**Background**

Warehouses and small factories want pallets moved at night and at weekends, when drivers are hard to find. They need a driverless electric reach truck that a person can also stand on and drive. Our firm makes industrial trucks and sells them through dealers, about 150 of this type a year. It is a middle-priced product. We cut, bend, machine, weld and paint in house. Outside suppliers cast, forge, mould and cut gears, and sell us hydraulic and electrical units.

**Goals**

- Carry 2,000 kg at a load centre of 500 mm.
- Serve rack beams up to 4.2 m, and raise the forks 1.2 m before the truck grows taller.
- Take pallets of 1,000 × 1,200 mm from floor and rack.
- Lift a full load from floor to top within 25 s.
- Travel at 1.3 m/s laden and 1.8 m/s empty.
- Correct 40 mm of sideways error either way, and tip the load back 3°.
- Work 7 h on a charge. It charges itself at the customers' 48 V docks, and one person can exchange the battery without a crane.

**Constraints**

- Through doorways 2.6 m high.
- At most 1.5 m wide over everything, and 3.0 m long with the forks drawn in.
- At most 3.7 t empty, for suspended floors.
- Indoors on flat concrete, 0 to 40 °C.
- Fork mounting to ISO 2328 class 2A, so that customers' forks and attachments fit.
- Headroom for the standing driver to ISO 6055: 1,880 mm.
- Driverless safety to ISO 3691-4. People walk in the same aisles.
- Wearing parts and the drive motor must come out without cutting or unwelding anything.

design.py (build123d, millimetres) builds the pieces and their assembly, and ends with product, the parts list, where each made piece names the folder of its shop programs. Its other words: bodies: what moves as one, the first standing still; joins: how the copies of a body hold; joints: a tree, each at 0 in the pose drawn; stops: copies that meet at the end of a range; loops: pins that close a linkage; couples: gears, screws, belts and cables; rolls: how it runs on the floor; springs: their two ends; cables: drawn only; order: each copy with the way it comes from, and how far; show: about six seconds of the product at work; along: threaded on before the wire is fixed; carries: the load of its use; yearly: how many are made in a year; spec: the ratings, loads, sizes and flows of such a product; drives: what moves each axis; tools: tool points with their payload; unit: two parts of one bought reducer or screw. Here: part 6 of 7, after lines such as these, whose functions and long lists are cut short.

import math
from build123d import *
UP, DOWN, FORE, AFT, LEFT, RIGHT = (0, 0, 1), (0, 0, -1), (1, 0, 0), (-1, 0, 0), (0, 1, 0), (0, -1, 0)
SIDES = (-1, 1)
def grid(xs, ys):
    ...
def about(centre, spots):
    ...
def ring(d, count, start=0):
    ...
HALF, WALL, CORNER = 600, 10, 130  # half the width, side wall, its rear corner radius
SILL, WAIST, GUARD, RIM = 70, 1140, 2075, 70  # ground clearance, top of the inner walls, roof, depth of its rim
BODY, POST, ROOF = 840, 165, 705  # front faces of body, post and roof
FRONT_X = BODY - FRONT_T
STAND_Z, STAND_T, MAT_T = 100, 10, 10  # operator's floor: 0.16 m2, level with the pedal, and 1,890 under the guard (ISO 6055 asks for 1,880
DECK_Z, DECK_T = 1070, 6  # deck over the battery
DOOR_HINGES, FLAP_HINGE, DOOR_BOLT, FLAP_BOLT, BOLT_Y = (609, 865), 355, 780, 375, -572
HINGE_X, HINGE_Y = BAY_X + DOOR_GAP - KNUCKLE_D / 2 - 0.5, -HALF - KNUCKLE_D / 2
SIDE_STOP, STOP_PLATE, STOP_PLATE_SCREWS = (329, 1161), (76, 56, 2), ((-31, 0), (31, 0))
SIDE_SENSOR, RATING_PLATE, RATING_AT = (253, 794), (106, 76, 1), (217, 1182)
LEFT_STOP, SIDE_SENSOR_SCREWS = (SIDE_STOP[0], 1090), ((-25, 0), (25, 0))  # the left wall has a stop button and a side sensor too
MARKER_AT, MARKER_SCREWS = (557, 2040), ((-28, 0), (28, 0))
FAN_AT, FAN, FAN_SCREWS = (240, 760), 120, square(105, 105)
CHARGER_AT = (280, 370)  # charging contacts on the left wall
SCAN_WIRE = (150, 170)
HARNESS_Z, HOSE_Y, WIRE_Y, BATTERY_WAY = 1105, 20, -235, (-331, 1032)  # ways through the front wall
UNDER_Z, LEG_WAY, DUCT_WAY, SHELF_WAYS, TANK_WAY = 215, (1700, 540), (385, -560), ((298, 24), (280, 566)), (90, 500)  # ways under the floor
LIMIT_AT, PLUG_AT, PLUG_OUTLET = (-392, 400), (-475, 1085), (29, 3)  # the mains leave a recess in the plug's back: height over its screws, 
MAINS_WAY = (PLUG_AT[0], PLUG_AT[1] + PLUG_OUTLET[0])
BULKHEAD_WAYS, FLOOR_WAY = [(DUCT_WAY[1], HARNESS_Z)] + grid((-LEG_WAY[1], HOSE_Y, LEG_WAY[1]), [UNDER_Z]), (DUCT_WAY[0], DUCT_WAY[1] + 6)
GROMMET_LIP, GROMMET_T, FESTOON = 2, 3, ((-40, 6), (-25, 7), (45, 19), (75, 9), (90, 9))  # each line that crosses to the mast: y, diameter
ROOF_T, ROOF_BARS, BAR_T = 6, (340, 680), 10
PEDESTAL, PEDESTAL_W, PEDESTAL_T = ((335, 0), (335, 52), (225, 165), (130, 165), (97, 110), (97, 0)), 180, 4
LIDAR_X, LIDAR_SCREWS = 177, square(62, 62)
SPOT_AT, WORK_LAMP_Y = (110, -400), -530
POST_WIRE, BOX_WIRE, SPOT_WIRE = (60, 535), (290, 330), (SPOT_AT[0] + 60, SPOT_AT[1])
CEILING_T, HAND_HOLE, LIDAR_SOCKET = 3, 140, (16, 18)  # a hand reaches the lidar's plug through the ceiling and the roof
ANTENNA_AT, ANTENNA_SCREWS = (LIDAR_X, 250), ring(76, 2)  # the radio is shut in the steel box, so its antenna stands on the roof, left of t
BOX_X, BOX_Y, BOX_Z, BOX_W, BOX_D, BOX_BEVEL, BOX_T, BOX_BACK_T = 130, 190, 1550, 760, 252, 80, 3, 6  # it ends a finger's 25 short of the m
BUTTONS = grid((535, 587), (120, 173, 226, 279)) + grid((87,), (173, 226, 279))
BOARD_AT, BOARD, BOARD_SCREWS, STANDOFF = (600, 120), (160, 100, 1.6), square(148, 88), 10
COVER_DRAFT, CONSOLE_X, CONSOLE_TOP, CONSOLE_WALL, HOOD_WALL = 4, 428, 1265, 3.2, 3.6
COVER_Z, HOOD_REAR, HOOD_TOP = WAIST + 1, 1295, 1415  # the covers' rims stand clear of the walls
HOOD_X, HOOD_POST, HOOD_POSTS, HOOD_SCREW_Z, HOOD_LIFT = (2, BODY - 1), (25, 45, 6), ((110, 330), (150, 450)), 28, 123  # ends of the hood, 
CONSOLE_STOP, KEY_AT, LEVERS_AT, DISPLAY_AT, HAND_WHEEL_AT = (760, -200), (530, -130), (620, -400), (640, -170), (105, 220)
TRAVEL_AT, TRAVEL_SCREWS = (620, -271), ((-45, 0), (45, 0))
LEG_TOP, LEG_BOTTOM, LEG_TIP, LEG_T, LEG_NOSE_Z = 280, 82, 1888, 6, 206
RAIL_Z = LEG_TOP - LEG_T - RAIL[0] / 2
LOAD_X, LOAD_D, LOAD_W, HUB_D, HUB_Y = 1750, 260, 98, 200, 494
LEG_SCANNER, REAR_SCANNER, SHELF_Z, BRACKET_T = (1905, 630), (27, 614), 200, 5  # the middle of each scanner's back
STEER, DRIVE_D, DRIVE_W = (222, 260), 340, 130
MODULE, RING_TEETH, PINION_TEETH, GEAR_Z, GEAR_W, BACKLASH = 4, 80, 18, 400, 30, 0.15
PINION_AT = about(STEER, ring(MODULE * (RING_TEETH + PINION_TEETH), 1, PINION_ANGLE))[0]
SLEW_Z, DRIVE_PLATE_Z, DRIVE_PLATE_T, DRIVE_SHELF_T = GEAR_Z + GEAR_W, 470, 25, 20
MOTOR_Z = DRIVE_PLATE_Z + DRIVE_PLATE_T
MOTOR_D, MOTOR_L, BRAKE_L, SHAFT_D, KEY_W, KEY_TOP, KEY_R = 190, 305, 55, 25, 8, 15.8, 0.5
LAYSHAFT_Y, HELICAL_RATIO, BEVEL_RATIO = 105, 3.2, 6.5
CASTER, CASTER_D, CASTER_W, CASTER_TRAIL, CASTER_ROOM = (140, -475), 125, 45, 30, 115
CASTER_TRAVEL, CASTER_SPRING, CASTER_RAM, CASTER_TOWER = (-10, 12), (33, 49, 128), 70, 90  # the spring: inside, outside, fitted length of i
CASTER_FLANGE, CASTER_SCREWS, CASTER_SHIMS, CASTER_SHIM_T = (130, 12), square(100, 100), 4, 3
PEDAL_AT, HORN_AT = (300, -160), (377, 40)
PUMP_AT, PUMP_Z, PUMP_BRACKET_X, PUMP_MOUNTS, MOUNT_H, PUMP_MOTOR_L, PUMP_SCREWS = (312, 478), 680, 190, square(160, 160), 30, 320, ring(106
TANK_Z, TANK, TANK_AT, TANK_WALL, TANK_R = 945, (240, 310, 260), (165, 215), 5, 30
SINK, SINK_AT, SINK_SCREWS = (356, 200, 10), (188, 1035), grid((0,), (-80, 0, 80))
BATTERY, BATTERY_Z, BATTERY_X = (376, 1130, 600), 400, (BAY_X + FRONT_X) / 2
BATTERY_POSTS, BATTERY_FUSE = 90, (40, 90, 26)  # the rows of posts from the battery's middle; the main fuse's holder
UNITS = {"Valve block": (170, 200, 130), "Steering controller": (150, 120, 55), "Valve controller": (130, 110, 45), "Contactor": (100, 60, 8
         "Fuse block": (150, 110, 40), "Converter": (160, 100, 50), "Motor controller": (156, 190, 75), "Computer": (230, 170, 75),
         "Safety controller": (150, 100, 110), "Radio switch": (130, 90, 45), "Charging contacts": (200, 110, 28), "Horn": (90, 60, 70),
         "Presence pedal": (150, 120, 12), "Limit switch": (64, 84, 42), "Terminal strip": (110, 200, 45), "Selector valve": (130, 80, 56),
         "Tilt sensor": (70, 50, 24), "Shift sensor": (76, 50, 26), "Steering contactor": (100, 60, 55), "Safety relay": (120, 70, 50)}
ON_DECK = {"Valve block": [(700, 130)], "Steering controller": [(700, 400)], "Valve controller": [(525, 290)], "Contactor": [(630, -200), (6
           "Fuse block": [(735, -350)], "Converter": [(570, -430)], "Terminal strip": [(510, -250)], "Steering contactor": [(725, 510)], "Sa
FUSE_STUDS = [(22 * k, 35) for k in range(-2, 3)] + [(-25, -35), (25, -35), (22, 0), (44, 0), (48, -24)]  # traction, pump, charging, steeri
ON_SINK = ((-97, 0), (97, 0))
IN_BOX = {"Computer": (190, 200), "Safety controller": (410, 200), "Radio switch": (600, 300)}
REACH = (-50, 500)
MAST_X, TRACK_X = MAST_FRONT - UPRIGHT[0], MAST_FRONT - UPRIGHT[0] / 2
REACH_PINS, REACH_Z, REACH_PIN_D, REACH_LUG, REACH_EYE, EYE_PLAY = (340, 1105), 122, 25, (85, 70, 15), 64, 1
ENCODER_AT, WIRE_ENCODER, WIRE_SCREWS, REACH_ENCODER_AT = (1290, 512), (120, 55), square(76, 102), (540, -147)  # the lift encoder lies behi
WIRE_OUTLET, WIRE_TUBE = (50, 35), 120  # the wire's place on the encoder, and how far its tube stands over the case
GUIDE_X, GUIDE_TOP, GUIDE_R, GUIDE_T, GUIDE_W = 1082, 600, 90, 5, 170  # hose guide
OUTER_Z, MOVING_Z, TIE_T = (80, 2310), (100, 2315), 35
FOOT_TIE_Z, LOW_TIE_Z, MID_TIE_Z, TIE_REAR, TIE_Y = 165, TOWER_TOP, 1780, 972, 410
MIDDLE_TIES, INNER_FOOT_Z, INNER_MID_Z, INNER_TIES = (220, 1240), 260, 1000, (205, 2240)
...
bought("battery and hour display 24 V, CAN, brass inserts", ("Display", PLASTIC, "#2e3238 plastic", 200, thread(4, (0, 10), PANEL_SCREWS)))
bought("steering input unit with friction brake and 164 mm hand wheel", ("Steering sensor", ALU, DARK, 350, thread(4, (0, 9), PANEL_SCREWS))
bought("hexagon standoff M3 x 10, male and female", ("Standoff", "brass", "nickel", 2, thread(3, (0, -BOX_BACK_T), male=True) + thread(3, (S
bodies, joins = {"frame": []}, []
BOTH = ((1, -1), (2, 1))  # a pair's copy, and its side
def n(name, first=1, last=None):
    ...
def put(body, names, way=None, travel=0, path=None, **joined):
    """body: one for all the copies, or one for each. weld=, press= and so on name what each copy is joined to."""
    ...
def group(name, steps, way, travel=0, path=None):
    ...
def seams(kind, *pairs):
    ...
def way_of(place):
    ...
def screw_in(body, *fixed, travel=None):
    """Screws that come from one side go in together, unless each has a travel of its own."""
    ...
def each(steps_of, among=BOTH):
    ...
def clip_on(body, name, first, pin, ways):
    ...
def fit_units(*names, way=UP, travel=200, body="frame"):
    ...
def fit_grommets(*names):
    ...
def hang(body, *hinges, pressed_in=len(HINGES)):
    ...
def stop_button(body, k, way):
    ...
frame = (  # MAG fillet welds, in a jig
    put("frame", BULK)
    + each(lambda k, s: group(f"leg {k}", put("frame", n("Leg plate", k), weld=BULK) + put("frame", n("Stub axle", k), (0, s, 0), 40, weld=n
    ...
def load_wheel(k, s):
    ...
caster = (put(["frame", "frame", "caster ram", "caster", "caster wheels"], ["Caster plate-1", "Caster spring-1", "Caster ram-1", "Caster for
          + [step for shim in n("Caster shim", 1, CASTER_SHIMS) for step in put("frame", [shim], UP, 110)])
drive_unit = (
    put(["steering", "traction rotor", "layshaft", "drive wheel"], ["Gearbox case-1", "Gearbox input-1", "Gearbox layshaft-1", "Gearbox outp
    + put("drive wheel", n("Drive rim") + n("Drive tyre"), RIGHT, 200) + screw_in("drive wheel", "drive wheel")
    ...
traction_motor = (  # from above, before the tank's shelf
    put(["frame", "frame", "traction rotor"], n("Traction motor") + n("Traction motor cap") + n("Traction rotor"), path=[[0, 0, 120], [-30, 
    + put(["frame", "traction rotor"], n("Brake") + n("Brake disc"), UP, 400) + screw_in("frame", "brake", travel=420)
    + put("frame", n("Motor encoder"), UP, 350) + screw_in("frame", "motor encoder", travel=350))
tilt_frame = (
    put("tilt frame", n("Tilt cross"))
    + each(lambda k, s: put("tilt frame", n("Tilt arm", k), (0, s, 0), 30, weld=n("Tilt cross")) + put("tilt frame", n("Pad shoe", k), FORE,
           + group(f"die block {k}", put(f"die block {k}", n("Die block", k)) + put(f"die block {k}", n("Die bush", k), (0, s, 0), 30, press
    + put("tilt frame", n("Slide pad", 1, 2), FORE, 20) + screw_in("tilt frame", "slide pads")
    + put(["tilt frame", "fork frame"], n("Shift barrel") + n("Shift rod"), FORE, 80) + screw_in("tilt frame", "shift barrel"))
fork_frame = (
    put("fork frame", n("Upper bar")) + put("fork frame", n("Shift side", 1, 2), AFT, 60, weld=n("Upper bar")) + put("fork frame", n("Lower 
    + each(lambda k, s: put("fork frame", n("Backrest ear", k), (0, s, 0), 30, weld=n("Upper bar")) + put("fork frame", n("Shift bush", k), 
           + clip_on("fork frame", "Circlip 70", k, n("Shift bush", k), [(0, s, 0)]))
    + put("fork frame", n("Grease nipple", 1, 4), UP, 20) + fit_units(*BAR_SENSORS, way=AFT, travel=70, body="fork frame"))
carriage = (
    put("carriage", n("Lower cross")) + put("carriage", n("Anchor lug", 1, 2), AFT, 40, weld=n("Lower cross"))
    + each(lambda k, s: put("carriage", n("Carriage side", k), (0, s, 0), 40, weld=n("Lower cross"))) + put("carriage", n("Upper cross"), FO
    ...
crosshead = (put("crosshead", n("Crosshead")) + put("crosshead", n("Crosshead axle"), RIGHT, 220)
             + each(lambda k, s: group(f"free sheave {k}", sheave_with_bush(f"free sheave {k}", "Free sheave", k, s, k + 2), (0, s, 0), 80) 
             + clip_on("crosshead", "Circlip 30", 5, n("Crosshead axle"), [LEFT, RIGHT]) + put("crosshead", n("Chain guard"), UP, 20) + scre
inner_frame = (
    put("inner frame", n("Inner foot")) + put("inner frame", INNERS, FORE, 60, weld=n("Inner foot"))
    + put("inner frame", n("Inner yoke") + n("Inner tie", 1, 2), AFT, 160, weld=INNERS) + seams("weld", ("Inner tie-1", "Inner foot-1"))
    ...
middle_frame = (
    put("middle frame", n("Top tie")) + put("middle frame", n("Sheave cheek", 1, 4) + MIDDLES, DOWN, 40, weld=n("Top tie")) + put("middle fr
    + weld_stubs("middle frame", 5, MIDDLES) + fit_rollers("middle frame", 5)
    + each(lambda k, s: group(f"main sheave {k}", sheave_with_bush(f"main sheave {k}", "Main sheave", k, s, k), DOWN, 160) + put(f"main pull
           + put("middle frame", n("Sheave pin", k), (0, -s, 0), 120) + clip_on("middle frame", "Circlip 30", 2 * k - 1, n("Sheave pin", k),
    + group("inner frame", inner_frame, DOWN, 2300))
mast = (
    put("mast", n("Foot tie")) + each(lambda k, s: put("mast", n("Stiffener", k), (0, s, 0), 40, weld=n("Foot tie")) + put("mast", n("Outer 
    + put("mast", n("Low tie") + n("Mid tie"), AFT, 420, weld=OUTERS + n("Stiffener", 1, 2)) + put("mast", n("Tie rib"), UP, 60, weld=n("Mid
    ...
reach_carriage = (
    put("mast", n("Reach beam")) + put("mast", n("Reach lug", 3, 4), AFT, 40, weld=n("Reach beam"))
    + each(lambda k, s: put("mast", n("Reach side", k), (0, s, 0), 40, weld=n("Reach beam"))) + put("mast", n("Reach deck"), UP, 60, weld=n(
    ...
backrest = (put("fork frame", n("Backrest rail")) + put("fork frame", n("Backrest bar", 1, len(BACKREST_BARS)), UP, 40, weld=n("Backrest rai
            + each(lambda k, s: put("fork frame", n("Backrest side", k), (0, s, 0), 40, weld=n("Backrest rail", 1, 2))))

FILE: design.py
box_door = (
    put("box door", n("Box door")) + put("box door", n("Hinge leaf", 9, 10), AFT, 30, weld=n("Box door"))
    + put("box door", n("Touchscreen") + n("Screen glass"), RIGHT, 70) + seams("glue", ("Screen glass-1", "Touchscreen-1"))
    + put("box door", n("Speaker"), LEFT, 30) + put("box door", n("Key guard"), RIGHT, 30) + screw_in("box door", "screen", "speaker", "key guard")
    + put("box door", n("Push button", 1, len(BUTTONS)), RIGHT, 40) + put("box door", n("Button nut", 1, len(BUTTONS)), LEFT, 40) + stop_button("box door", 3, RIGHT))
control_box = (
    put("frame", n("Box band")) + put("frame", n("Box floor"), DOWN, 30, weld=n("Box band")) + put("frame", n("Box back"), LEFT, 30, weld=n("Box band") + n("Box floor"))
    + put("frame", n("Box frame"), RIGHT, 30, weld=n("Box band") + n("Box floor")) + put("frame", n("Hinge leaf", 4, 5), RIGHT, 30, weld=n("Box frame"))
    + fit_units(*IN_BOX, way=RIGHT, travel=300) + put("frame", n("Standoff", 1, 4), RIGHT, 20) + put("frame", n("Interface board"), RIGHT, 300) + screw_in("frame", "board")
    + put("frame", n("Box vent"), DOWN, 20) + screw_in("frame", "box vent"))
console = (put("frame", n("Console")) + stop_button("frame", 4, UP) + put("frame", n("Key switch"), UP, 50) + put("frame", n("Fixing ring", 5), DOWN, 50)
           + put("frame", n("Lever module") + n("Travel lever") + n("Display"), UP, 30) + screw_in("frame", "levers and display"))
hood = put("frame", n("Hood")) + put(["frame", "hand wheel"], n("Steering sensor") + n("Hand wheel"), UP, 30) + screw_in("frame", "hand wheel")
scanners = each(lambda k, place: group(f"scanner {k}", put("frame", n("Scanner bracket", k)) + put("frame", n("Scanner base", k) + n("Scanner head", k), way_of(place * across(0)), 30)
                                       + screw_in("frame", f"scanner {k}"), way_of(place), 120), enumerate(ON_SCANNERS, 1))

order = (
    frame + fit_grommets(*[name for name in GROMMETS if name != "Box"]) + each(load_wheel) + screw_in(["load wheel 1", "load wheel 2"], "hub caps")
    + group("caster", caster, DOWN, 280) + put("frame", n("Cap screw M12x45", 1, len(CASTER_SCREWS)), path=[[0, 0, 120], [0, 150, 0], [-300, 0, 0]])
    + group("drive unit", drive_unit, DOWN, 780) + screw_in("frame", "drive plate", travel=5 * [60] + [820]) + traction_motor + fit_units("Horn", travel=750)
    + put("frame", n("Rubber mount", 1, 4), UP, 800)
    + group("pump", put("frame", n("Pump motor") + n("Pump motor cap")) + put("frame", n("Gear pump"), DOWN, 30) + screw_in("frame", "pump"), UP, 700) + screw_in("frame", "pump motor", travel=780)
    + put("frame", n("Heat sink plate"), path=[[0, 0, 320], [0, 700, 0]]) + screw_in("frame", "heat sink plate") + fit_units("Motor controller", travel=250)
    + group("tank shelf", put("frame", n("Tank shelf")) + put("frame", n("Tank stop", 1, 2), UP, 60, weld=n("Tank shelf")), UP, 330) + screw_in("frame", "tank shelf", travel=330)
    + group("tank", put("frame", n("Oil tank")) + put("frame", n("Tank grommet", 1, 2), UP, 20, snap=n("Oil tank"))
            + put("frame", n("Filler cap"), UP, 30, press=n("Tank grommet")) + put("frame", n("Return filter"), UP, 260, press=n("Tank grommet", 2)), UP, 330)
    + put("frame", n("Tank strap"), UP, 330) + screw_in("frame", "tank strap", travel=330) + fit_units(*ON_DECK)
    + put("frame", n("Wire encoder", 2) + n("Encoder face", 2), DOWN, 220) + screw_in("frame", "reach encoder")
    + each(lambda k, s: put("frame", n("Rail stop", k), (0, -s, 0), 40)) + screw_in("frame", "home stops")
    + put(["reach barrel", "reach rod"], n("Reach barrel") + n("Reach rod"), FORE, 600)
    + put("frame", n("Reach pin"), LEFT, 120) + clip_on("frame", "Circlip 25", 1, n("Reach pin"), [LEFT, RIGHT])
    + group("reach carriage", reach_carriage, FORE, 1400)
    + put("mast", n("Reach pin", 2), RIGHT, 120) + clip_on("mast", "Circlip 25", 3, n("Reach pin", 2), [LEFT, RIGHT])
    + each(lambda k, s: put("frame", n("Rail stop", k + 2), FORE, 120)) + screw_in("frame", "end stops")
    + each(lambda k, _: put(["frame", f"bed roller {k}"], n("Battery roller spindle", k) + n("Battery roller", k), UP, 60)
           + seams("rests", *[(f"Battery roller spindle-{k}", bar) for bar in n("Roller bar", 1, 2)]), enumerate(ON_BED, 1))
    + group("battery", put("frame", n("Battery tray") + n("Battery cells")) + put("frame", n("Battery fuse"), UP, 60) + screw_in("frame", "battery fuse", travel=70), RIGHT, 1250)
    + put("frame", n("Battery lock"), RIGHT, 80) + put("frame", n("Washer M10", 1, 2), RIGHT, 10) + screw_in("frame", "battery lock", "battery lock top")
    + put("frame", n("Battery plug"), FORE, 30) + screw_in("frame", "battery plug") + fit_units("Limit switch", way=FORE, travel=40) + fit_units("Charging contacts", way=LEFT, travel=40)
    + put("frame", n("Floor mat"), UP, 40, glue=n("Stand floor")) + fit_units("Presence pedal", travel=60)
    + each(lambda k, s: group(f"side stop {k}", put("frame", n("Stop plate", k)) + stop_button("frame", k, (0, s, 0)), (0, s, 0), 70)
           + put("frame", n("Side sensor", k), (0, s, 0), 50) + put("frame", n("Marker lamp", k), (0, s, 0), 20)) + screw_in("frame", "stop plates", "side sensors", "marker lamps")
    + put("frame", n("Rating plate"), RIGHT, 10, glue=n("Right wall")) + put("frame", n("Post pad"), LEFT, 40, glue=n("Right wall"))
    + group("rear cover", put("frame", n("Rear cover")) + put("frame", n("Fan"), FORE, 30) + screw_in("frame", "fan"), AFT, 80) + screw_in("frame", "rear cover")
    + group("control box", control_box, None, path=[[0, 0, -60], [45, 0, 0], [0, 500, 0]]) + screw_in("frame", "control box", travel=70) + fit_grommets("Box")
    + group("box door", box_door, RIGHT, 100) + hang("box door", 4) + hang("frame", 5, pressed_in=0)
    + each(lambda k, s: put(["box door", f"latch {k}"], n("Latch housing", k) + n("Latch cam", k), path=[[-17, 0, 0], [0, -30, 0]])) + screw_in("box door", "latches")
    + put("frame", n("Navigation lidar") + n("Antenna") + n("Spot lamp"), UP, 30) + put("frame", n("Work lamp"), FORE, 140) + screw_in("frame", "lidar", "antenna", "spot lamp", "work lamp")
    + put("frame", n("Ceiling hatch"), path=[[0, 0, -200], [200, 0, 0], [0, -900, 0]]) + screw_in("frame", "ceiling hatch")
    + group("hood", hood, None, path=[[0, 0, HOOD_LIFT], [0, -155, 0], [-900, 0, 0]]) + group("console", console, UP, 200)
    + each(lambda k, place: put("frame", n("Cover washer", k), way_of(place), 10), enumerate(ON_COVER_POSTS, 1)) + screw_in("frame", "console", "hood")
    + scanners + screw_in("frame", "scanner brackets")
    + group("roller flap", put("roller flap", n("Roller flap")) + put("roller flap", n("Hinge leaf", 8), RIGHT, 30, weld=n("Roller flap")), RIGHT, 80) + hang("roller flap", 3)
    + group("battery door", put("battery door", n("Battery door")) + put("battery door", n("Hinge leaf", 6, 7), RIGHT, 30, weld=n("Battery door")), RIGHT, 80) + hang("battery door", 1, 2)
    + each(lambda k, s: put(["frame", f"spring bolt {k}"], n("Spring bolt", k) + n("Spring bolt pin", k), FORE, 40))
    + group("camera", put("fork frame", n("Camera shield")) + put("fork frame", n("Pallet camera"), AFT, 30) + screw_in("fork frame", "camera"), FORE, 60) + screw_in("fork frame", "camera shield")
    + each(lambda k, s: put(f"fork {k}", n("Fork", k), (0, s, 0), 260) + put(f"fork {k}", n("Tip sensor", k), FORE, 50)
           + put([f"fork {k}", f"fork latch {k}"], n("Fork latch", k) + n("Fork latch pin", k), UP, 55) + seams("press", (f"Fork latch-{k}", f"Fork-{k}")))
    + group("backrest", backrest, UP, 200) + screw_in("fork frame", "backrest") + put("fork frame", n("Fork sensor"), RIGHT, 30) + screw_in("fork frame", "fork sensor", "spare fixing"))


# ======== Cables, hoses and chains. Corners are (x, y, z); a body's name before a corner says what carries it from there on.
# Lugs, plugs, hose ends and ties are left off, and so is the corrugated conduit of the harness in post and roof

def route(d, finish, *way):
    """Straight runs between corners, bent to a little over three diameters' radius, or to a corner's fourth number."""
    body, corners = "frame", []
    for item in way:
        if isinstance(item, str):
            body = item
        else:
            corners.append((body, Vector(item[:3]), item[3] if len(item) > 3 else 3.3 * d))
    ways = [(b[1] - a[1]).normalized() for a, b in zip(corners, corners[1:])]
    through = [(*corners[0][:2], ways[0])]
    for (body, p, r), before, after in zip(corners[1:], ways, ways[1:]):
        back = r * math.tan(math.radians(before.get_angle(after)) / 2)
        through += [(body, p - before * back, before), (body, p + after * back, after)] if back > 1 else [(body, p, after)]
    through.append((*corners[-1][:2], ways[-1]))
    kept = [t for t, following in zip(through, through[1:]) if (following[1] - t[1]).length > 1] + through[-1:]
    return {"d": d, "finish": finish, "through": [[body, [round(v, 1) for v in p], [round(v, 3) for v in way]] for body, p, way in kept]}


def over_main(y, pitch, start, end):
    """Up from the outer frame, over a main sheave or pulley and down to the inner frame."""
    (x, z), r = MAIN_SHEAVE, pitch / 2
    return "mast", *start, "middle frame", (x - r, y, z + r, r), (x + r, y, z + r, r), "inner frame", (x + r, y, *end)


def over_free(y, pitch, start, end):
    """Up from the inner frame, over a sheave or pulley of the crosshead and down to the carriage."""
    x, z, r = FREE_X, FREE_SHEAVE_Z, pitch / 2
    return "inner frame", (x - r, y, start), "crosshead", (x - r, y, z + r, r), (x + r, y, z + r, r), "carriage", (x + r, y, *end)


def festoon(d, wall_y, guide_y, bulge, r):
    """From the front wall to the hose guide, in a loop that hangs to one side and pays out with the reach."""
    top = GUIDE_TOP + d / 2
    return (BODY + bulge, wall_y, HARNESS_Z, r), "mast", (BODY + 60, guide_y + 400, 860, r), (BODY + 40, guide_y, top, r), (GUIDE_X + d / 2, guide_y, top, GUIDE_R + GUIDE_T + d / 2)


def up_the_mast(d, guide_y, low, in_tie, off, turn):
    """From the hose guide through the ties, in a bundle of three, and over the left main pulley, where they lie side by side."""
    x, y = about((HOSE_WAY_X, MAIN_HOSE_Y), [in_tie])[0]
    return (GUIDE_X + d / 2, guide_y, low, 40), *over_main(MAIN_HOSE_Y + off, MAIN_PULLEY + d, [(GUIDE_X + d / 2, y, low, 40), (x, y, low, 40), (x, y, MID_TIE_Z + TIE_T)], turn)


def to_the_carriage(d, s, off, turn):
    """Past the yoke and over a free pulley to the selector valve."""
    y, z = s * (FREE_HOSE_Y + off), SELECTOR_Z + 40 + 3 * off
    return ((1232, y, *turn), (1232, y, INNER_MID_Z + 60), *over_free(y, FREE_PULLEY + d, INNER_MID_Z + 200, (FORK_Z + 420, 28)), (1381, y, FORK_Z + 420, 28), (1381, y, z), (1381, s * 49, z))


def up_the_duct(k):
    """From under the caster's deck, up the wiring duct and through the bulkhead to the terminal strip; k is the cable's place in the bundle."""
    u, v = ring(13, 6)[k % 6]
    x, y = FLOOR_WAY[0] + u, FLOOR_WAY[1] + v
    return (x, y, UNDER_Z), (x, DUCT_WAY[1] + v, HARNESS_Z + u), *to_terminals(k)


def up_the_left(z, off):
    """Along the left wall, clear of the drive unit, and through both shelves."""
    (x, y), (u, v) = SHELF_WAYS[1], TANK_WAY
    return (x, y + off, z), (x, y + off, 545), (150, y + off, 545), (u - 10 - off, v + 23, 620), (u - 10 - off, v + 23, 1062 + off), (230, 522, 1072 + off), *over_the_deck(off)


def over_the_deck(off):
    """From the left wall over the bulkhead to the terminal strip; off is the cable's height in the bundle."""
    return (400, 457, 1165 + off), (492, 305, 1160 + off), (522, 190, 1100 + off), (522, -150, 1100 + off)


def from_the_charger(k):
    """One of the two charging leads, up the left wall and over the deck."""
    x, (u, v) = CHARGER_AT[0] + 14 - 28 * k, about(TANK_WAY, ((23, 0), (20, 11)))[k]
    return ((x, HALF, CHARGER_AT[1]), (x, SHELF_WAYS[1][1], CHARGER_AT[1]), (x, SHELF_WAYS[1][1], 570 - 11 * k), (165, 554 + 12 * k, 570 - 11 * k), (u, v, 760), (u, v, 985 + 10 * k), (215, 490 + 10 * k, 1050),
            (400, 428 + 10 * k, 1186), (500, 370 + 10 * k, 1186), (602 + 10 * k, 250, 1090), (602 + 10 * k, -30, 1090))


def to_terminals(k):
    u, v = ring(13, 6)[k % 6]
    return (466 + v, DUCT_WAY[1] + v, HARNESS_Z + u), (466 + v, -400, HARNESS_Z + u), (476 + 7 * k, -350, 1100)


def into_roof(k):
    """From the board's lamp plug through the top of the control box."""
    x, y = about(BOX_WIRE, ring(28, 6))[k]
    return (700 + 8 * k, BOARD_Y, 1712), (700 + 8 * k, y, 1712), (700 + 8 * k, y, 1950), (x, y, 1950), (x, y, ROOF_WAY)


def door_loop(k, z):
    """Hangs behind the hinges of the control box's door."""
    return (185, 340 - 9 * k, 1900), (195, 300 - 6 * k, 1600), "box door", (250, 250, z)


RED, SHEATH, BUS, HOSE = "red rubber", "black rubber", "#5a4a9c plastic", "black rubber"
ROOF_WAY, LUG_X, STUD_Z, STUD_STEP = GUARD - RIM / 2, 333, 960, 22.5
ANTENNA_WIRE = about(BOX_WIRE, ring(28, 6))[5]
PUMP_DRIVE, TRACTION_DRIVE = (SINK_AT[0] - u for u, _ in ON_SINK)
PUMP_PORT_Z, FILTER_PORT_Z = PUMP_Z + MOUNT_H - PUMP_PORT, TANK_Z + TANK[2] + GROMMET_LIP + 24
LOOP_Z, SELECTOR_Z, BOARD_Y = FREE_FOOT + 85, FORK_Z + 550, BOX_Y + BOX_D - BOX_BACK_T - STANDOFF - BOARD[2]

FUSE_LEAD = tuple((ON_BATTERY_FUSE * Pos(0, BATTERY_FUSE[0] / 2 - BATTERY_FUSE[1], BATTERY_FUSE[2] / 2)).position)[1:]
FREE_PORT, LIFT_PORT = about(MANIFOLD_AT, grid([0], span(2 * MANIFOLD_PORTS)))
STUDS = [(x, y, DECK_Z + UNITS["Fuse block"][2]) for x, y in about(ON_DECK["Fuse block"][0], FUSE_STUDS)]


def stud(k, above):
    return *STUDS[k][:2], STUDS[k][2] + above


# Supply rails
#   48 V, 400 Ah battery: 425 A main fuse on its plus post, 120 mm2, plug (450 A), fuse block. Driving, lifting and steering together take 396 A, and 665 A for seconds.
#   Each load has its own fuse, and its own return to the block's minus bar; the frame carries no current.
#   48 V, 200 A fuse, traction contactor, 2 x 50 mm2 to the traction controller. 48 V, 250 A fuse, pump contactor, 2 x 70 mm2 to the pump controller.
#   48 V, 125 A fuse, charging contactor, 2 x 25 mm2 to the charging contacts (100 A). The dock feeds this coil through the pilot contact, so the truck charges
#   with its key off or a stop button pressed, and the contacts are dead elsewhere; the pilot also holds the other two contactors open.
#   48 V, 50 A fuse, steering contactor, 2 x 6 mm2 to the steering controller.
#   24 V, 8 A through the safety relay's instant contacts to the valve controller's outputs.
#   24 V, 20 A from the converter (15 A fuse, 2 x 2.5 mm2): key switch, terminal strip with its blade fuses, and by the harness up the left post to the control box.
#   5 V, 0.3 A on the interface board, and 5 V from each motor controller for its encoder.
# Drivers and inputs
#   Traction motor, 150 A (400 A peak): traction controller, three 35 mm2 phases. Its brake (48 V, 1 A) and encoder: the same controller, a cable each.
#   Pump motor, 230 A: pump controller, three 50 mm2 phases and a cable for its speed sensor.
#   Steering motor, 16 A (35 A peak), and its absolute encoder: steering controller, one hybrid cable.
#   Lift, reach and auxiliary valves, 1.5 A a coil, and the lift pressure sensor, which stops the lowering when the forks land and the chains slacken: valve controller.
#   The selector valve on the carriage (tilt or side shift): mast cable.
#   Lift and reach draw-wire encoders, levers, travel lever, display and hand wheel: CAN and 24 V from the terminal strip, a cable each.
#   Tilt and shift sensors (CAN), both tip sensors and the load sensor: a cable each to the selector valve's junction box, and the mast cable.
#   Four stop buttons (2 NC each), four scanners, two side sensors, pedal and home switch: safety controller, by way of terminal strip and harness.
#   The safety controller's two outputs hold the traction and pump contactors, the controllers' torque enable and the safety relay. When they drop, the brake closes,
#   and the relay cuts the valves' coils, so that nothing lowers; 1.5 s later, when the truck has stopped on its course, the relay opens the steering contactor.
#   Lidar, pallet camera (mast cable) and touchscreen: computer and Ethernet switch. The roof antenna: a coaxial lead to the switch's radio socket.
#   Fan (0.35 A) and horn (3 A): outputs of the traction controller. Lamps, push buttons and speaker: interface board.
power = [
    *[route(20, SHEATH, (x, *start), (x, 380, BATTERY_WAY[1]), (x, BATTERY_WAY[0] + 12 * s, BATTERY_WAY[1]), (895, BATTERY_WAY[0] + 12 * s, BATTERY_WAY[1]),
            (895, BATTERY_WAY[0] + 12 * s, 886 - 12 * s), (858, PLUG_AT[0] - 12 * s, 886 - 12 * s), (858, PLUG_AT[0] - 12 * s, PLUG_AT[1] - 95))
      for s, start in zip(SIDES, ((515, 989), FUSE_LEAD)) for x in [BATTERY_X + s * BATTERY_POSTS]],
    *[route(20, finish, (BODY + PLUG_OUTLET[1], PLUG_AT[0] + 12 * s, MAINS_WAY[1]), (FRONT_X - 5, PLUG_AT[0] + 12 * s, MAINS_WAY[1]), (STUDS[k][0], PLUG_AT[0] + 12 * s, 1120), stud(k, 10)) for finish, s, k in ((RED, -1, 5), (SHEATH, 1, 6))],
    route(13, RED, stud(0, 6), (683, -262, 1156), (653, -200, 1156)),
    route(15, RED, stud(1, 7), (703, -245, 1158), (690, -170, 1158), (653, -125, 1157)),
    route(9, RED, stud(2, 4), (742, -250, 1155), (758, -165, 1154)),
    route(13, RED, (607, -200, 1156), (572, -135, 1156), (545, -30, 1100), (545, 46, 1100), (450, 46, 1165), (LUG_X, 46, 1165), (LUG_X, 46, STUD_Z)),
    route(15, RED, (607, -125, 1157), (590, -80, 1150), (565, -20, 1114), (540, 150, 1114), (440, 250, 1182), (LUG_X, 330, 1182), (LUG_X, 330, STUD_Z)),
    route(13, SHEATH, stud(7, 0), stud(7, 62), (690, -100, 1178), (590, -25, 1102), (586, 100, 1094), (548, 100, 1140), (470, 120, 1165), (LUG_X, 136, 1165), (LUG_X, 136, STUD_Z)),
    route(15, SHEATH, stud(8, 0), stud(8, 86), (700, -95, 1196), (600, -30, 1124), (566, 130, 1138), (470, 190, 1185), (LUG_X, 240, 1165), (LUG_X, 240, STUD_Z)),
    *[route(11, "orange rubber", (LUG_X, TRACTION_DRIVE + k * STUD_STEP, STUD_Z), (LUG_X, TRACTION_DRIVE + k * STUD_STEP, 880), (STEER[0] + x, STEER[1] - STUD_REACH - 4, 790),
            (STEER[0] + x, STEER[1] - STUD_REACH - 4, MOTOR_Z + MOTOR_L - STUD_DOWN)) for k, x in enumerate(PHASES, -1)],
    *[route(13, "orange rubber", (LUG_X, PUMP_DRIVE + k * STUD_STEP, STUD_Z), (LUG_X, PUMP_DRIVE + k * STUD_STEP, PUMP_Z + MOUNT_H + PUMP_MOTOR_L - STUD_DOWN),
            (PUMP_AT[0] + x, PUMP_AT[1] - STUD_REACH, PUMP_Z + MOUNT_H + PUMP_MOTOR_L - STUD_DOWN)) for k, x in enumerate(PHASES, -1)],
    route(9, RED, *from_the_charger(0), (690, -70, 1100), (712, -110, 1154), (712, -165, 1154)),
    route(9, SHEATH, *from_the_charger(1), (700, -50, 1084), (800, -110, 1084), (818, -300, 1120), (818, -374, 1116), stud(9, 4)),
    route(10, SHEATH, stud(3, 5), (797, -265, 1124), (800, 510, 1130), (748, 510, 1130)),
    route(10, SHEATH, (702, 510, 1130), (702, 470, 1136), (745, 430, 1140), (749, 360, 1130)),
    route(7, SHEATH, (560, 475, 1080), (560, 455, 1080), (505, 430, 1080), (505, 345, 1080)),
    route(10, SHEATH, (700, 354, 1119), (700, 320, 1150), (450, 420, 1165), (400, 420, 1165), (220, 480, 1080), (100, 522, 1080), (100, 522, 880), (145, 520, 855), (140, 450, 845), (107, 428, 810)),
    route(7, SHEATH, stud(4, 3), (762, -333, 1106), (675, -333, 1104), (675, -430, 1100), (634, -430, 1100)),
    route(7, SHEATH, (540, -380, 1095), (540, -350, 1095)),
]
signals = [
    route(12, SHEATH, (500, -150, 1100), (512, -100, 1100), (512, 190, 1100), (490, 300, 1148), (400, 445, 1148), (230, 510, 1090), (*POST_WIRE, 1090), (*POST_WIRE, ROOF_WAY), (*BOX_WIRE, ROOF_WAY),
          (*BOX_WIRE, 1930), (540, 318, 1930), (540, 330, 1789)),
    route(5, SHEATH, (596, -200, 1100), (549, -200, 1100)),
    route(5, SHEATH, (596, -125, 1100), (575, -125, 1100), (575, -175, 1100), (549, -175, 1100)),
    route(5, SHEATH, (701, -162, 1085), (549, -162, 1085)),
    route(4, SHEATH, (258, HALF, CHARGER_AT[1]), (258, SHELF_WAYS[1][1], CHARGER_AT[1]), (258, SHELF_WAYS[1][1], 535), (140, 556, 535), (70, 514, 620), (70, 514, 1045), (230, 532, 1060), *over_the_deck(-13)),
    route(7, BUS, (528, -150, 1085), (528, 235, 1085)),
    route(8, SHEATH, (478, -150, 1085), (478, -125, 1085), (450, -60, 1085), (450, 510, 1085), (516, 510, 1085)),
    route(5, SHEATH, (604, 510, 1090), (691, 510, 1090)),
    route(8, SHEATH, (574, 290, 1095), (665, 290, 1095), (665, 290, 1180), (665, 208, 1180)),
    route(7, BUS, (525, 345, 1090), (525, 438, 1090), (641, 438, 1090)),
    route(8, BUS, (476, -150, 1100), (466, -100, 1100), (466, 20, 1100), (460, 70, 1170), (346, TRACTION_DRIVE, 1170), (346, TRACTION_DRIVE, 1119)),
    route(8, BUS, (346, TRACTION_DRIVE + 23, 1108), (346, PUMP_DRIVE - 23, 1108)),
    route(5, SHEATH, (340, 100, 1108), (312, 100, 1108), (312, 100, 835), (258, 196, 835)),
    route(5, SHEATH, (340, 110, 1108), (303, 118, 1108), (303, 118, 875), (236, 235, 875)),
    route(5, SHEATH, (340, PUMP_DRIVE, 1108), (312, PUMP_DRIVE, 1108), (312, 420, 1075), (312, 420, PUMP_Z + MOUNT_H + PUMP_MOTOR_L)),
    route(4, SHEATH, (340, 82, 1108), (305, 62, 1108), (305, 62, 850), (20, 110, 850), (20, 195, 850), (20, 195, FAN_AT[1] + FAN / 2)),
    route(5, SHEATH, (340, 74, 1108), (318, 60, 1108), (318, 56, 910), (*HORN_AT, 850), (*HORN_AT, MOTOR_Z + DRIVE_SHELF_T + UNITS["Horn"][2])),
    route(5, SHEATH, (*PEDAL_AT, STAND_Z), (*PEDAL_AT, 80), (*up_the_duct(0)[0][:2], 80), *up_the_duct(0)),
    route(5, SHEATH, (SIDE_STOP[0], -562, SIDE_STOP[1] - 19), (SIDE_STOP[0], -562, HARNESS_Z), (450, -560, HARNESS_Z), *to_terminals(6)[1:]),
    route(4, SHEATH, (SIDE_SENSOR[0], -576, SIDE_SENSOR[1] + 10), (SIDE_SENSOR[0], -570, 1096), (450, -562, 1096), *to_terminals(7)[1:]),
    route(5, SHEATH, (LEFT_STOP[0], 562, LEFT_STOP[1] + 19), (LEFT_STOP[0], 562, 1150), *over_the_deck(9)),
    route(4, SHEATH, (SIDE_SENSOR[0], 576, SIDE_SENSOR[1] + 10), (SIDE_SENSOR[0], 576, 1075), (300, 520, 1105), *over_the_deck(-8)),
    *[route(5, SHEATH, (REAR_SCANNER[0], s * REAR_SCANNER[1], SCAN_WIRE[1]), (REAR_SCANNER[0] + 18, s * (REAR_SCANNER[1] - 18), SCAN_WIRE[1]), (100, s * 622, SCAN_WIRE[1]),
            (SCAN_WIRE[0], s * 622, SCAN_WIRE[1]), (SCAN_WIRE[0], s * 566, SCAN_WIRE[1]),
            *(up_the_left(SCAN_WIRE[1], 3) if s > 0 else up_the_duct(3))) for s in SIDES],
    *[route(5, SHEATH, (LEG_SCANNER[0], s * LEG_SCANNER[1], SCAN_WIRE[1]), (LEG_SCANNER[0] - 18, s * (LEG_SCANNER[1] - 18), SCAN_WIRE[1]), (1844, s * 608, SCAN_WIRE[1]),
            (1844, s * 608, LEG_TOP + 6), (LEG_WAY[0] + 12, s * LEG_WAY[1], LEG_TOP + 6), (LEG_WAY[0] - 10, s * LEG_WAY[1], 264), (1560, s * LEG_WAY[1], UNDER_Z),
            (410, s * LEG_WAY[1], UNDER_Z), *(up_the_left(UNDER_Z, -3) if s > 0 else up_the_duct(4))) for s in SIDES],
    route(5, BUS, (560, REACH_ENCODER_AT[1] - 145, 244), (560, -330, 244), (465, -330, 244), (465, HOSE_Y, UNDER_Z + 9), (400, HOSE_Y, UNDER_Z + 9), (319, 26, UNDER_Z + 9, 26), (319, 24, 1175),
          (445, 20, 1175), (480, 12, 1118), (472, -80, 1114), (486, -150, 1106)),
    route(5, SHEATH, (860, LIMIT_AT[0], 442), (860, LIMIT_AT[0], 780), (860, WIRE_Y, 900), (860, WIRE_Y, HARNESS_Z), (780, WIRE_Y, HARNESS_Z), (740, -270, 1085), (549, -270, 1085)),
    route(6, BUS, (549, -258, 1095), (802, -258, 1095), (806, -40, HARNESS_Z), *festoon(6, -40, -58, 45, 30)[:-1], (1030, -58, GUIDE_TOP + 3), (1012, -416, 600), (1213, -416, 570), (1213, -428, 420, 52),
          (1103, -438, 420, 52), (1103, -438, 532, 40), (ENCODER_AT[0] - 145, -438, 532)),
    route(7, SHEATH, (549, -246, 1095), (792, -246, 1095), (796, -25, HARNESS_Z), *festoon(7, -25, 25, 55, 40), *up_the_mast(7, 25, 400, (-5, 0), 0, (LOOP_Z + 50, 22)),
          (1208, MAIN_HOSE_Y, LOOP_Z + 50, 22), (1208, 90, LOOP_Z + 50), (1198, 0, LOOP_Z + 50), (1208, 40 - FREE_HOSE_Y, LOOP_Z + 50, 22), *to_the_carriage(7, -1, 0, (LOOP_Z + 50, 30))),
    route(5, SHEATH, "carriage", (1400, -49, FORK_Z + 620), (1400, -190, FORK_Z + 620), "fork frame", (1410, -300, FORK_Z + 720), (1410, -450, FORK_Z + 620), (GREEN_AT[0], -440, FORK_Z + 500), (GREEN_AT[0], -440, FORK_Z + GREEN_AT[1] + 23)),
    route(5, SHEATH, "fork frame", (BAR_X - CAMERA[2], 0, FORK_Z + CAMERA_Z), (1395, 0, FORK_Z + CAMERA_Z), (1395, 335, FORK_Z + CAMERA_Z + 10), (1372, 335, FORK_Z + 180), (1368, 335, FORK_Z + 420),
          (1388, 310, FORK_Z + 655), "carriage", (1402, 150, FORK_Z + 620), (1402, 49, FORK_Z + 620)),

    *[route(4, BUS, "carriage", (1404, y / 3, SELECTOR_Z), (1404, y / 3, SELECTOR_Z - 20), "fork frame", (1412, 2 * y, FORK_Z + 505), (1412, y, FORK_Z + 485), (1412, y, FORK_Z + BAR_SENSOR_Z + 25)) for y in BAR_SENSORS.values()],
    *[route(4, SHEATH, f"fork {k}", (FORK_X + FORK_BORE_ENDS[0][0], s * FORK_Y, FORK_Z + TIP_Z), (BAR_X, s * FORK_Y, FORK_Z + FORK_T / 2), (1372, s * FORK_Y, FORK_Z + FORK_T / 2 - 1, 45),
            "fork frame", (1372, s * 325, FORK_Z + 180), (1368, s * 325, FORK_Z + 420), (1385, s * 300, FORK_Z + 640), "carriage", (1402, s * 150, FORK_Z + 605), (1402, s * 49, FORK_Z + 605)) for k, s in BOTH],
    *[route(5, finish, (*at, top), (*at, 1200), (x, y, 1200), (x, y, 1115)) for finish, at, top, x, y in (
        (BUS, LEVERS_AT, CONSOLE_TOP, 530, -320), (BUS, TRAVEL_AT, CONSOLE_TOP, 530, -290), (BUS, DISPLAY_AT, CONSOLE_TOP, 530, -220), (SHEATH, CONSOLE_STOP, CONSOLE_TOP - 47, 530, -260), (SHEATH, KEY_AT, CONSOLE_TOP - 40, 500, -180))],
    route(5, BUS, (*HAND_WHEEL_AT, HOOD_REAR), (*HAND_WHEEL_AT, 1230), (490, 200, 1230), (515, 20, 1125), (510, -100, 1125), (495, -160, 1119)),
    # In the control box and the roof
    route(7, SHEATH, (481, 400, 1750), (419, 400, 1750)),
    route(6, SHEATH, (400, 400, 1835), (400, 400, 1865), (681, 410, 1865)),
    route(7, SHEATH, (599, 380, 1720), (655, 380, 1670), (660, BOARD_Y, 1670)),
    route(7, SHEATH, (690, 400, 1895), (690, 360, 1965), (*about(BOX_WIRE, ring(28, 6))[4], 1965), (*about(BOX_WIRE, ring(28, 6))[4], ROOF_WAY), (LIDAR_X, 0, ROOF_WAY), (LIDAR_X, 0, GUARD + PEDESTAL[2][1] - LIDAR_SOCKET[1])),
    route(5, SHEATH, (770, 418, 1895), (770, 418, 1978), (*ANTENNA_WIRE, 1978), (*ANTENNA_WIRE, ROOF_WAY - 10), (*ANTENNA_AT, ROOF_WAY - 10), (*ANTENNA_AT, GUARD - 2 * ROOF_T)),
    route(5, SHEATH, *into_roof(0), (*SPOT_WIRE, ROOF_WAY), (*SPOT_WIRE, GUARD + 30), (SPOT_AT[0] - 16, SPOT_AT[1], GUARD + 58)),
    *[route(5, SHEATH, *into_roof(k), (300, s * 570, ROOF_WAY), (MARKER_AT[0], s * 570, ROOF_WAY), (MARKER_AT[0], s * HALF, ROOF_WAY)) for k, s in ((1, 1), (2, -1))],
    route(5, SHEATH, *into_roof(3), (290, -562, ROOF_WAY), (520, -562, ROOF_WAY), (560, WORK_LAMP_Y, 1985), (601, WORK_LAMP_Y, 1967)),
    route(7, SHEATH, (240, 400, 1835), (240, 400, 1900), *door_loop(0, 1700), (283, 222, 1760)),
    route(5, SHEATH, (520, 380, 1800), (520, 350, 1900), *door_loop(1, 1720), (217, 234, 1670)),
    route(8, SHEATH, (770, BOARD_Y, 1712), (770, 350, 1712), (770, 345, 1912), *door_loop(2, 1625), (665, 245, 1625), (665, 221, 1670), (665, 221, 1829)),
    route(5, SHEATH, "box door", (665, 220, 1829), (690, 222, 1870), (717, 220, 1829), (717, 220, 1670)),
    route(5, SHEATH, "box door", (665, 220, 1670), (600, 250, 1640), (260, 250, 1640), (217, 220, 1723), (217, 220, 1829)),
    route(4, SHEATH, "box door", (717, 220, 1829), (735, 245, 1860), (761, 230, 1895)),
]
BEND_DN12, BEND_DN10 = 100, 73  # SAE 100R17 hose, 210 bar, bends to 90 and 65 inside; these are at its centre
hoses = [  # 19 and 16 across: SAE 100R17; up to 11 across: thermoplastic, 210 bar; the suction hose has a spiral
    route(28, HOSE, (225, 345, FILTER_PORT_Z), (185, 455, FILTER_PORT_Z), (*TANK_WAY, 1020), (*TANK_WAY, PUMP_PORT_Z), (PUMP_AT[0] - 52, PUMP_AT[1], PUMP_PORT_Z)),
    route(19, HOSE, (PUMP_AT[0], PUMP_AT[1] - 58, PUMP_PORT_Z), *[(*p, BEND_DN12) for p in ((350, 290, PUMP_PORT_Z), (405, 358, 770), (406, 392, 900), (406, 392, 1215), (735, 392, 1215), (735, 290, 1118))], (735, 230, 1118)),
    route(19, HOSE, (631, 200, 1120), (570, 200, 1125, BEND_DN12), (430, 295, FILTER_PORT_Z, BEND_DN12), (275, 295, FILTER_PORT_Z)),
    route(11, HOSE, (631, 60, 1130), (500, 20, 1195), (304, 12, 1195), (304, 20, 800), (288, 22, 600), (288, 22, 235), (REACH_PINS[0] + REACH_PORTS[0], 0, 235), (REACH_PINS[0] + REACH_PORTS[0], 0, REACH_Z + 42)),
    route(11, HOSE, (631, 76, 1130), (500, 36, 1195), (308, 28, 1195), (308, 26, UNDER_Z), (470, HOSE_Y, UNDER_Z), (760, 60, UNDER_Z), (860, 85, REACH_Z), (REACH_PINS[0] + REACH_PORTS[1], 85, REACH_Z), (REACH_PINS[0] + REACH_PORTS[1], 42, REACH_Z)),
    route(19, HOSE, (769, 45, HARNESS_Z), *festoon(19, 45, -10, 122, BEND_DN12), (GUIDE_X + 9.5, -10, 465, BEND_DN12), (*LIFT_PORT, 320, BEND_DN12), (*LIFT_PORT, RAM_FOOT + MANIFOLD[2])),
    *[route(16, HOSE, "mast", (MANIFOLD_AT[0], MANIFOLD_AT[1] + s * MANIFOLD[1] / 2, RAM_FOOT + RAM_PORT), (RAM_AT[0], s * (RAM_AT[1] - 42), RAM_FOOT + RAM_PORT)) for s in SIDES],
    route(16, HOSE, *over_main(-MAIN_HOSE_Y, MAIN_PULLEY + 16, [(*FREE_PORT, RAM_FOOT + MANIFOLD[2]), (*FREE_PORT, 340, BEND_DN10), (HOSE_WAY_X - 1, -MAIN_HOSE_Y, 520, BEND_DN10)], (640, BEND_DN10)),
          *[(1200, y, z, BEND_DN10) for y, z in ((-MAIN_HOSE_Y, 480), (-MAIN_HOSE_Y, 330), (-62, 330))], (FREE_X - 29, -38, 330)),
    *[route(9, HOSE, (769, y, HARNESS_Z), *festoon(9, y, 55 + 18 * k, 65 + 12 * k, 50), *up_the_mast(9, 55 + 18 * k, 430 + 15 * k, (3, 9.4 * k - 4.7), 16.4 * k - 8.2, (LOOP_Z, 45)), *to_the_carriage(9, 1, 9.2 * k - 4.6, (LOOP_Z, 45)))
      for k, (y, _) in enumerate(FESTOON[-2:])],
    *[route(8, HOSE, "carriage", (x, s * 40, SELECTOR_Z), (x, s * 40, FORK_Z + z), (CROSS_X - 10, s * y, FORK_Z + z), (CROSS_X - 10, s * y, FORK_Z + TILT_PIN_AT[1] + 36)) for s in SIDES for x, y, z in ((1372, 130, 500), (1390, 150, 480))],
    *[route(8, HOSE, "carriage", (1366, s * 18, SELECTOR_Z), (1364, s * 18, FORK_Z + 430), "tilt frame", (1364, s * 30, FORK_Z + 305), (SHIFT_AT[0], s * 90, FORK_Z + 305), (SHIFT_AT[0], s * 90, FORK_Z + SHIFT_AT[1] + SHIFT_FOOT)) for s in SIDES],
]
REACH_WIRE_Y, WIRE_MOUTH = REACH_ENCODER_AT[1] + WIRE_OUTLET[0], WIRE_ENCODER[0] / 2 + WIRE_TUBE
chains = [
    *[route(CHAIN_D, "blackened steel", *over_main(s * MAIN_CHAIN_Y, MAIN_PITCH, [(MAIN_STRANDS[0], s * MAIN_CHAIN_Y, MID_TIE_Z + TIE_T + ANCHOR_TOP)], [FREE_FOOT + ANCHOR_TOP])) for s in SIDES],
    *[route(CHAIN_D, "blackened steel", *over_free(s * FREE_CHAIN_Y, FREE_PITCH, INNER_MID_Z + YOKE_T + ANCHOR_TOP, [LUG_Z + LUG_T + ANCHOR_TOP])) for s in SIDES],
    route(1, "stainless steel", "mast", (*WIRE_AT, ENCODER_AT[1] + WIRE_MOUTH), "carriage", (*WIRE_AT, FORK_Z + WIRE_ARM_Z)),  # up to its shackle
    route(1, "stainless steel", (REACH_ENCODER_AT[0] + WIRE_MOUTH, REACH_WIRE_Y, 239), "mast", (MANIFOLD_AT[0] - MANIFOLD[0] / 2, REACH_WIRE_Y, 239)),
    route(1, "stainless steel", "fork frame", (1408, BAR_SENSORS["Shift sensor"] + 22, FORK_Z + 416), "tilt frame", (1408, TILT_Y - 4, FORK_Z + 411)),
]
cables = power + signals + hoses + chains


def hinge(name, base, moves, at, axis, limits=None, **more):
    return {"name": name, "type": "hinge", "on": base, "moves": moves, "at": list(at), "axis": axis, **({"range": limits} if limits else {}), **more}


def slide(name, base, moves, at, axis, limits, **more):
    return {**hinge(name, base, moves, at, axis, limits, **more), "type": "slide"}


RATED_KG, LOAD_CENTRE = 2000, 500
FORK_SPREAD = [SHIELD_W / 2 + FORK_W / 2 - FORK_Y, BACKREST_Y - FORK_W / 2 - FORK_Y]  # from the camera's shield to the backrest
TILT_STROKE = [round((TILT_AT[1] - TILT_PIN_AT[1]) * math.sin(math.radians(a)), 1) for a in TILT]
MANIFOLD_MOUTHS = [[MANIFOLD_AT[0], MANIFOLD_AT[1] + s * y, RAM_FOOT + z] for y, z in ((MANIFOLD_PORTS, MANIFOLD[2] - 4), (MANIFOLD[1] / 2 - 4, RAM_PORT)) for s in (1, -1)]
product = {
    "name": "Driverless stand-on reach truck, 2 t",
    "yearly": 150,
    "pieces": pieces,
    "bodies": bodies,
    "joins": joins,
    "joints": [  # levers, key, pedal and buttons move inside their bought units, and have no joints
        hinge("steer", "frame", "steering", (*STEER, SLEW_Z), UP, [-90, 90]),
        hinge("steering pinion", "frame", "steering pinion", (*PINION_AT, GEAR_Z), UP),
        hinge("traction", "steering", "drive wheel", (*STEER, AXLE_Z), LEFT),
        hinge("layshaft", "steering", "layshaft", (STEER[0], STEER[1] + LAYSHAFT_Y, 300), UP),
        hinge("traction rotor", "frame", "traction rotor", (*STEER, MOTOR_Z), UP),
        slide("caster travel", "frame", "caster ram", (*CASTER, CASTER_TOP), UP, CASTER_TRAVEL),  # it drops only into a dip, or when that corner lifts
        hinge("caster", "caster ram", "caster", (*CASTER, CASTER_CROWN - 8), UP),
        hinge("caster wheels", "caster", "caster wheels", (CASTER[0] - CASTER_TRAIL, CASTER[1], CASTER_D / 2), LEFT),
        *[hinge(f"load wheel {k}", "frame", f"load wheel {k}", (LOAD_X, s * (HUB_Y + LOAD_W / 2), LOAD_D / 2), LEFT) for k, s in BOTH],
        slide("reach", "frame", "mast", (TRACK_X, 0, RAIL_Z), FORE, REACH),
        hinge("reach barrel", "frame", "reach barrel", (REACH_PINS[0], 0, REACH_Z), LEFT),
        slide("reach rod", "reach barrel", "reach rod", (REACH_PINS[0] + REACH_PORTS[1], 0, REACH_Z), FORE, REACH),
        slide("main lift", "mast", "middle frame", (TRACK_X, 0, MAST_ROLLERS[1]), UP, [0, MAIN_LIFT]),
        slide("inner stage", "middle frame", "inner frame", (TRACK_X, 0, MAST_ROLLERS[1]), UP, [0, MAIN_LIFT]),
        slide("free lift", "inner frame", "carriage", (TRACK_X, 0, FORK_Z + 400), UP, FREE_LIFT),
        slide("crosshead", "inner frame", "crosshead", (FREE_X, 0, CROSSHEAD_Z), UP, [v / 2 for v in FREE_LIFT]),
        *[hinge(f"roller {k + 1}", ("mast", "middle frame", "inner frame", "carriage")[k // 4], f"roller {k + 1}", (place * Pos(0, 0, ROLLER_W / 2)).position, LEFT) for k, place in enumerate(ON_ROLLERS)],
        *[hinge(f"bed roller {k}", "frame", f"bed roller {k}", place.position, FORE) for k, place in enumerate(ON_BED, 1)],
        *[hinge(f"main sheave {k}", "middle frame", f"main sheave {k}", (MAIN_SHEAVE[0], s * MAIN_CHAIN_Y, MAIN_SHEAVE[1]), LEFT) for k, s in BOTH],
        *[hinge(f"free sheave {k}", "crosshead", f"free sheave {k}", (FREE_X, s * FREE_CHAIN_Y, FREE_SHEAVE_Z), LEFT) for k, s in BOTH],
        *[hinge(f"main pulley {k}", "middle frame", f"main pulley {k}", (MAIN_SHEAVE[0], s * MAIN_HOSE_Y, MAIN_SHEAVE[1]), LEFT) for k, s in BOTH],
        *[hinge(f"free pulley {k}", "crosshead", f"free pulley {k}", (FREE_X, s * FREE_HOSE_Y, FREE_SHEAVE_Z), LEFT) for k, s in BOTH],

        hinge("tilt", "carriage", "tilt frame", PIVOT, RIGHT, TILT),
        *[slide(f"tilt rod {k}", "carriage", f"tilt rod {k}", (CROSS_X, s * TILT_Y, FORK_Z + TILT_PIN_AT[1]), FORE, [TILT_STROKE[0] - 1, TILT_STROKE[1] + 1]) for k, s in BOTH],
        *[slide(f"die block {k}", "tilt frame", f"die block {k}", (TILT_PIN_AT[0], s * TILT_Y, FORK_Z + TILT_PIN_AT[1]), UP, [1 - DIE_TRAVEL, DIE_TRAVEL - 1]) for k, s in BOTH],
        slide("side shift", "tilt frame", "fork frame", PIVOT, LEFT, [-SHIFT, SHIFT]),
        *[slide(f"fork {k}", "fork frame", f"fork {k}", (BAR_X, s * FORK_Y, FORK_Z + BAR_TOP), (0, s, 0), FORK_SPREAD, after={f"fork latch {k}": LATCH_LIFT}, holds_by=[f"Fork latch pin-{k}", "Upper bar-1"]) for k, s in BOTH],
        *[slide(f"fork latch {k}", f"fork {k}", f"fork latch {k}", ON_FORK_LATCHES[k - 1].position, UP, [0, LATCH_LIFT], holds_by=[f"Fork latch pin-{k}", f"Fork latch-{k}"]) for k, _ in BOTH],
        hinge("hand wheel", "frame", "hand wheel", (*HAND_WHEEL_AT, HOOD_REAR), UP, holds_by=["Hand wheel-1", "Steering sensor-1"]),
        *[slide(f"spring bolt {k}", "frame", f"spring bolt {k}", (BODY, BOLT_Y, z), FORE, [0, 9], holds_by=[f"Spring bolt pin-{k}", f"Spring bolt-{k}"]) for k, z in ((1, DOOR_BOLT), (2, FLAP_BOLT))],
        hinge("battery door", "frame", "battery door", (HINGE_X, HINGE_Y, DOOR_HINGES[0]), DOWN, [0, 180], after={"spring bolt 1": 9}, holds_by="hand"),
        hinge("roller flap", "frame", "roller flap", (HINGE_X, HINGE_Y, FLAP_HINGE), DOWN, [0, 180], after={"spring bolt 2": 9}, holds_by="hand"),
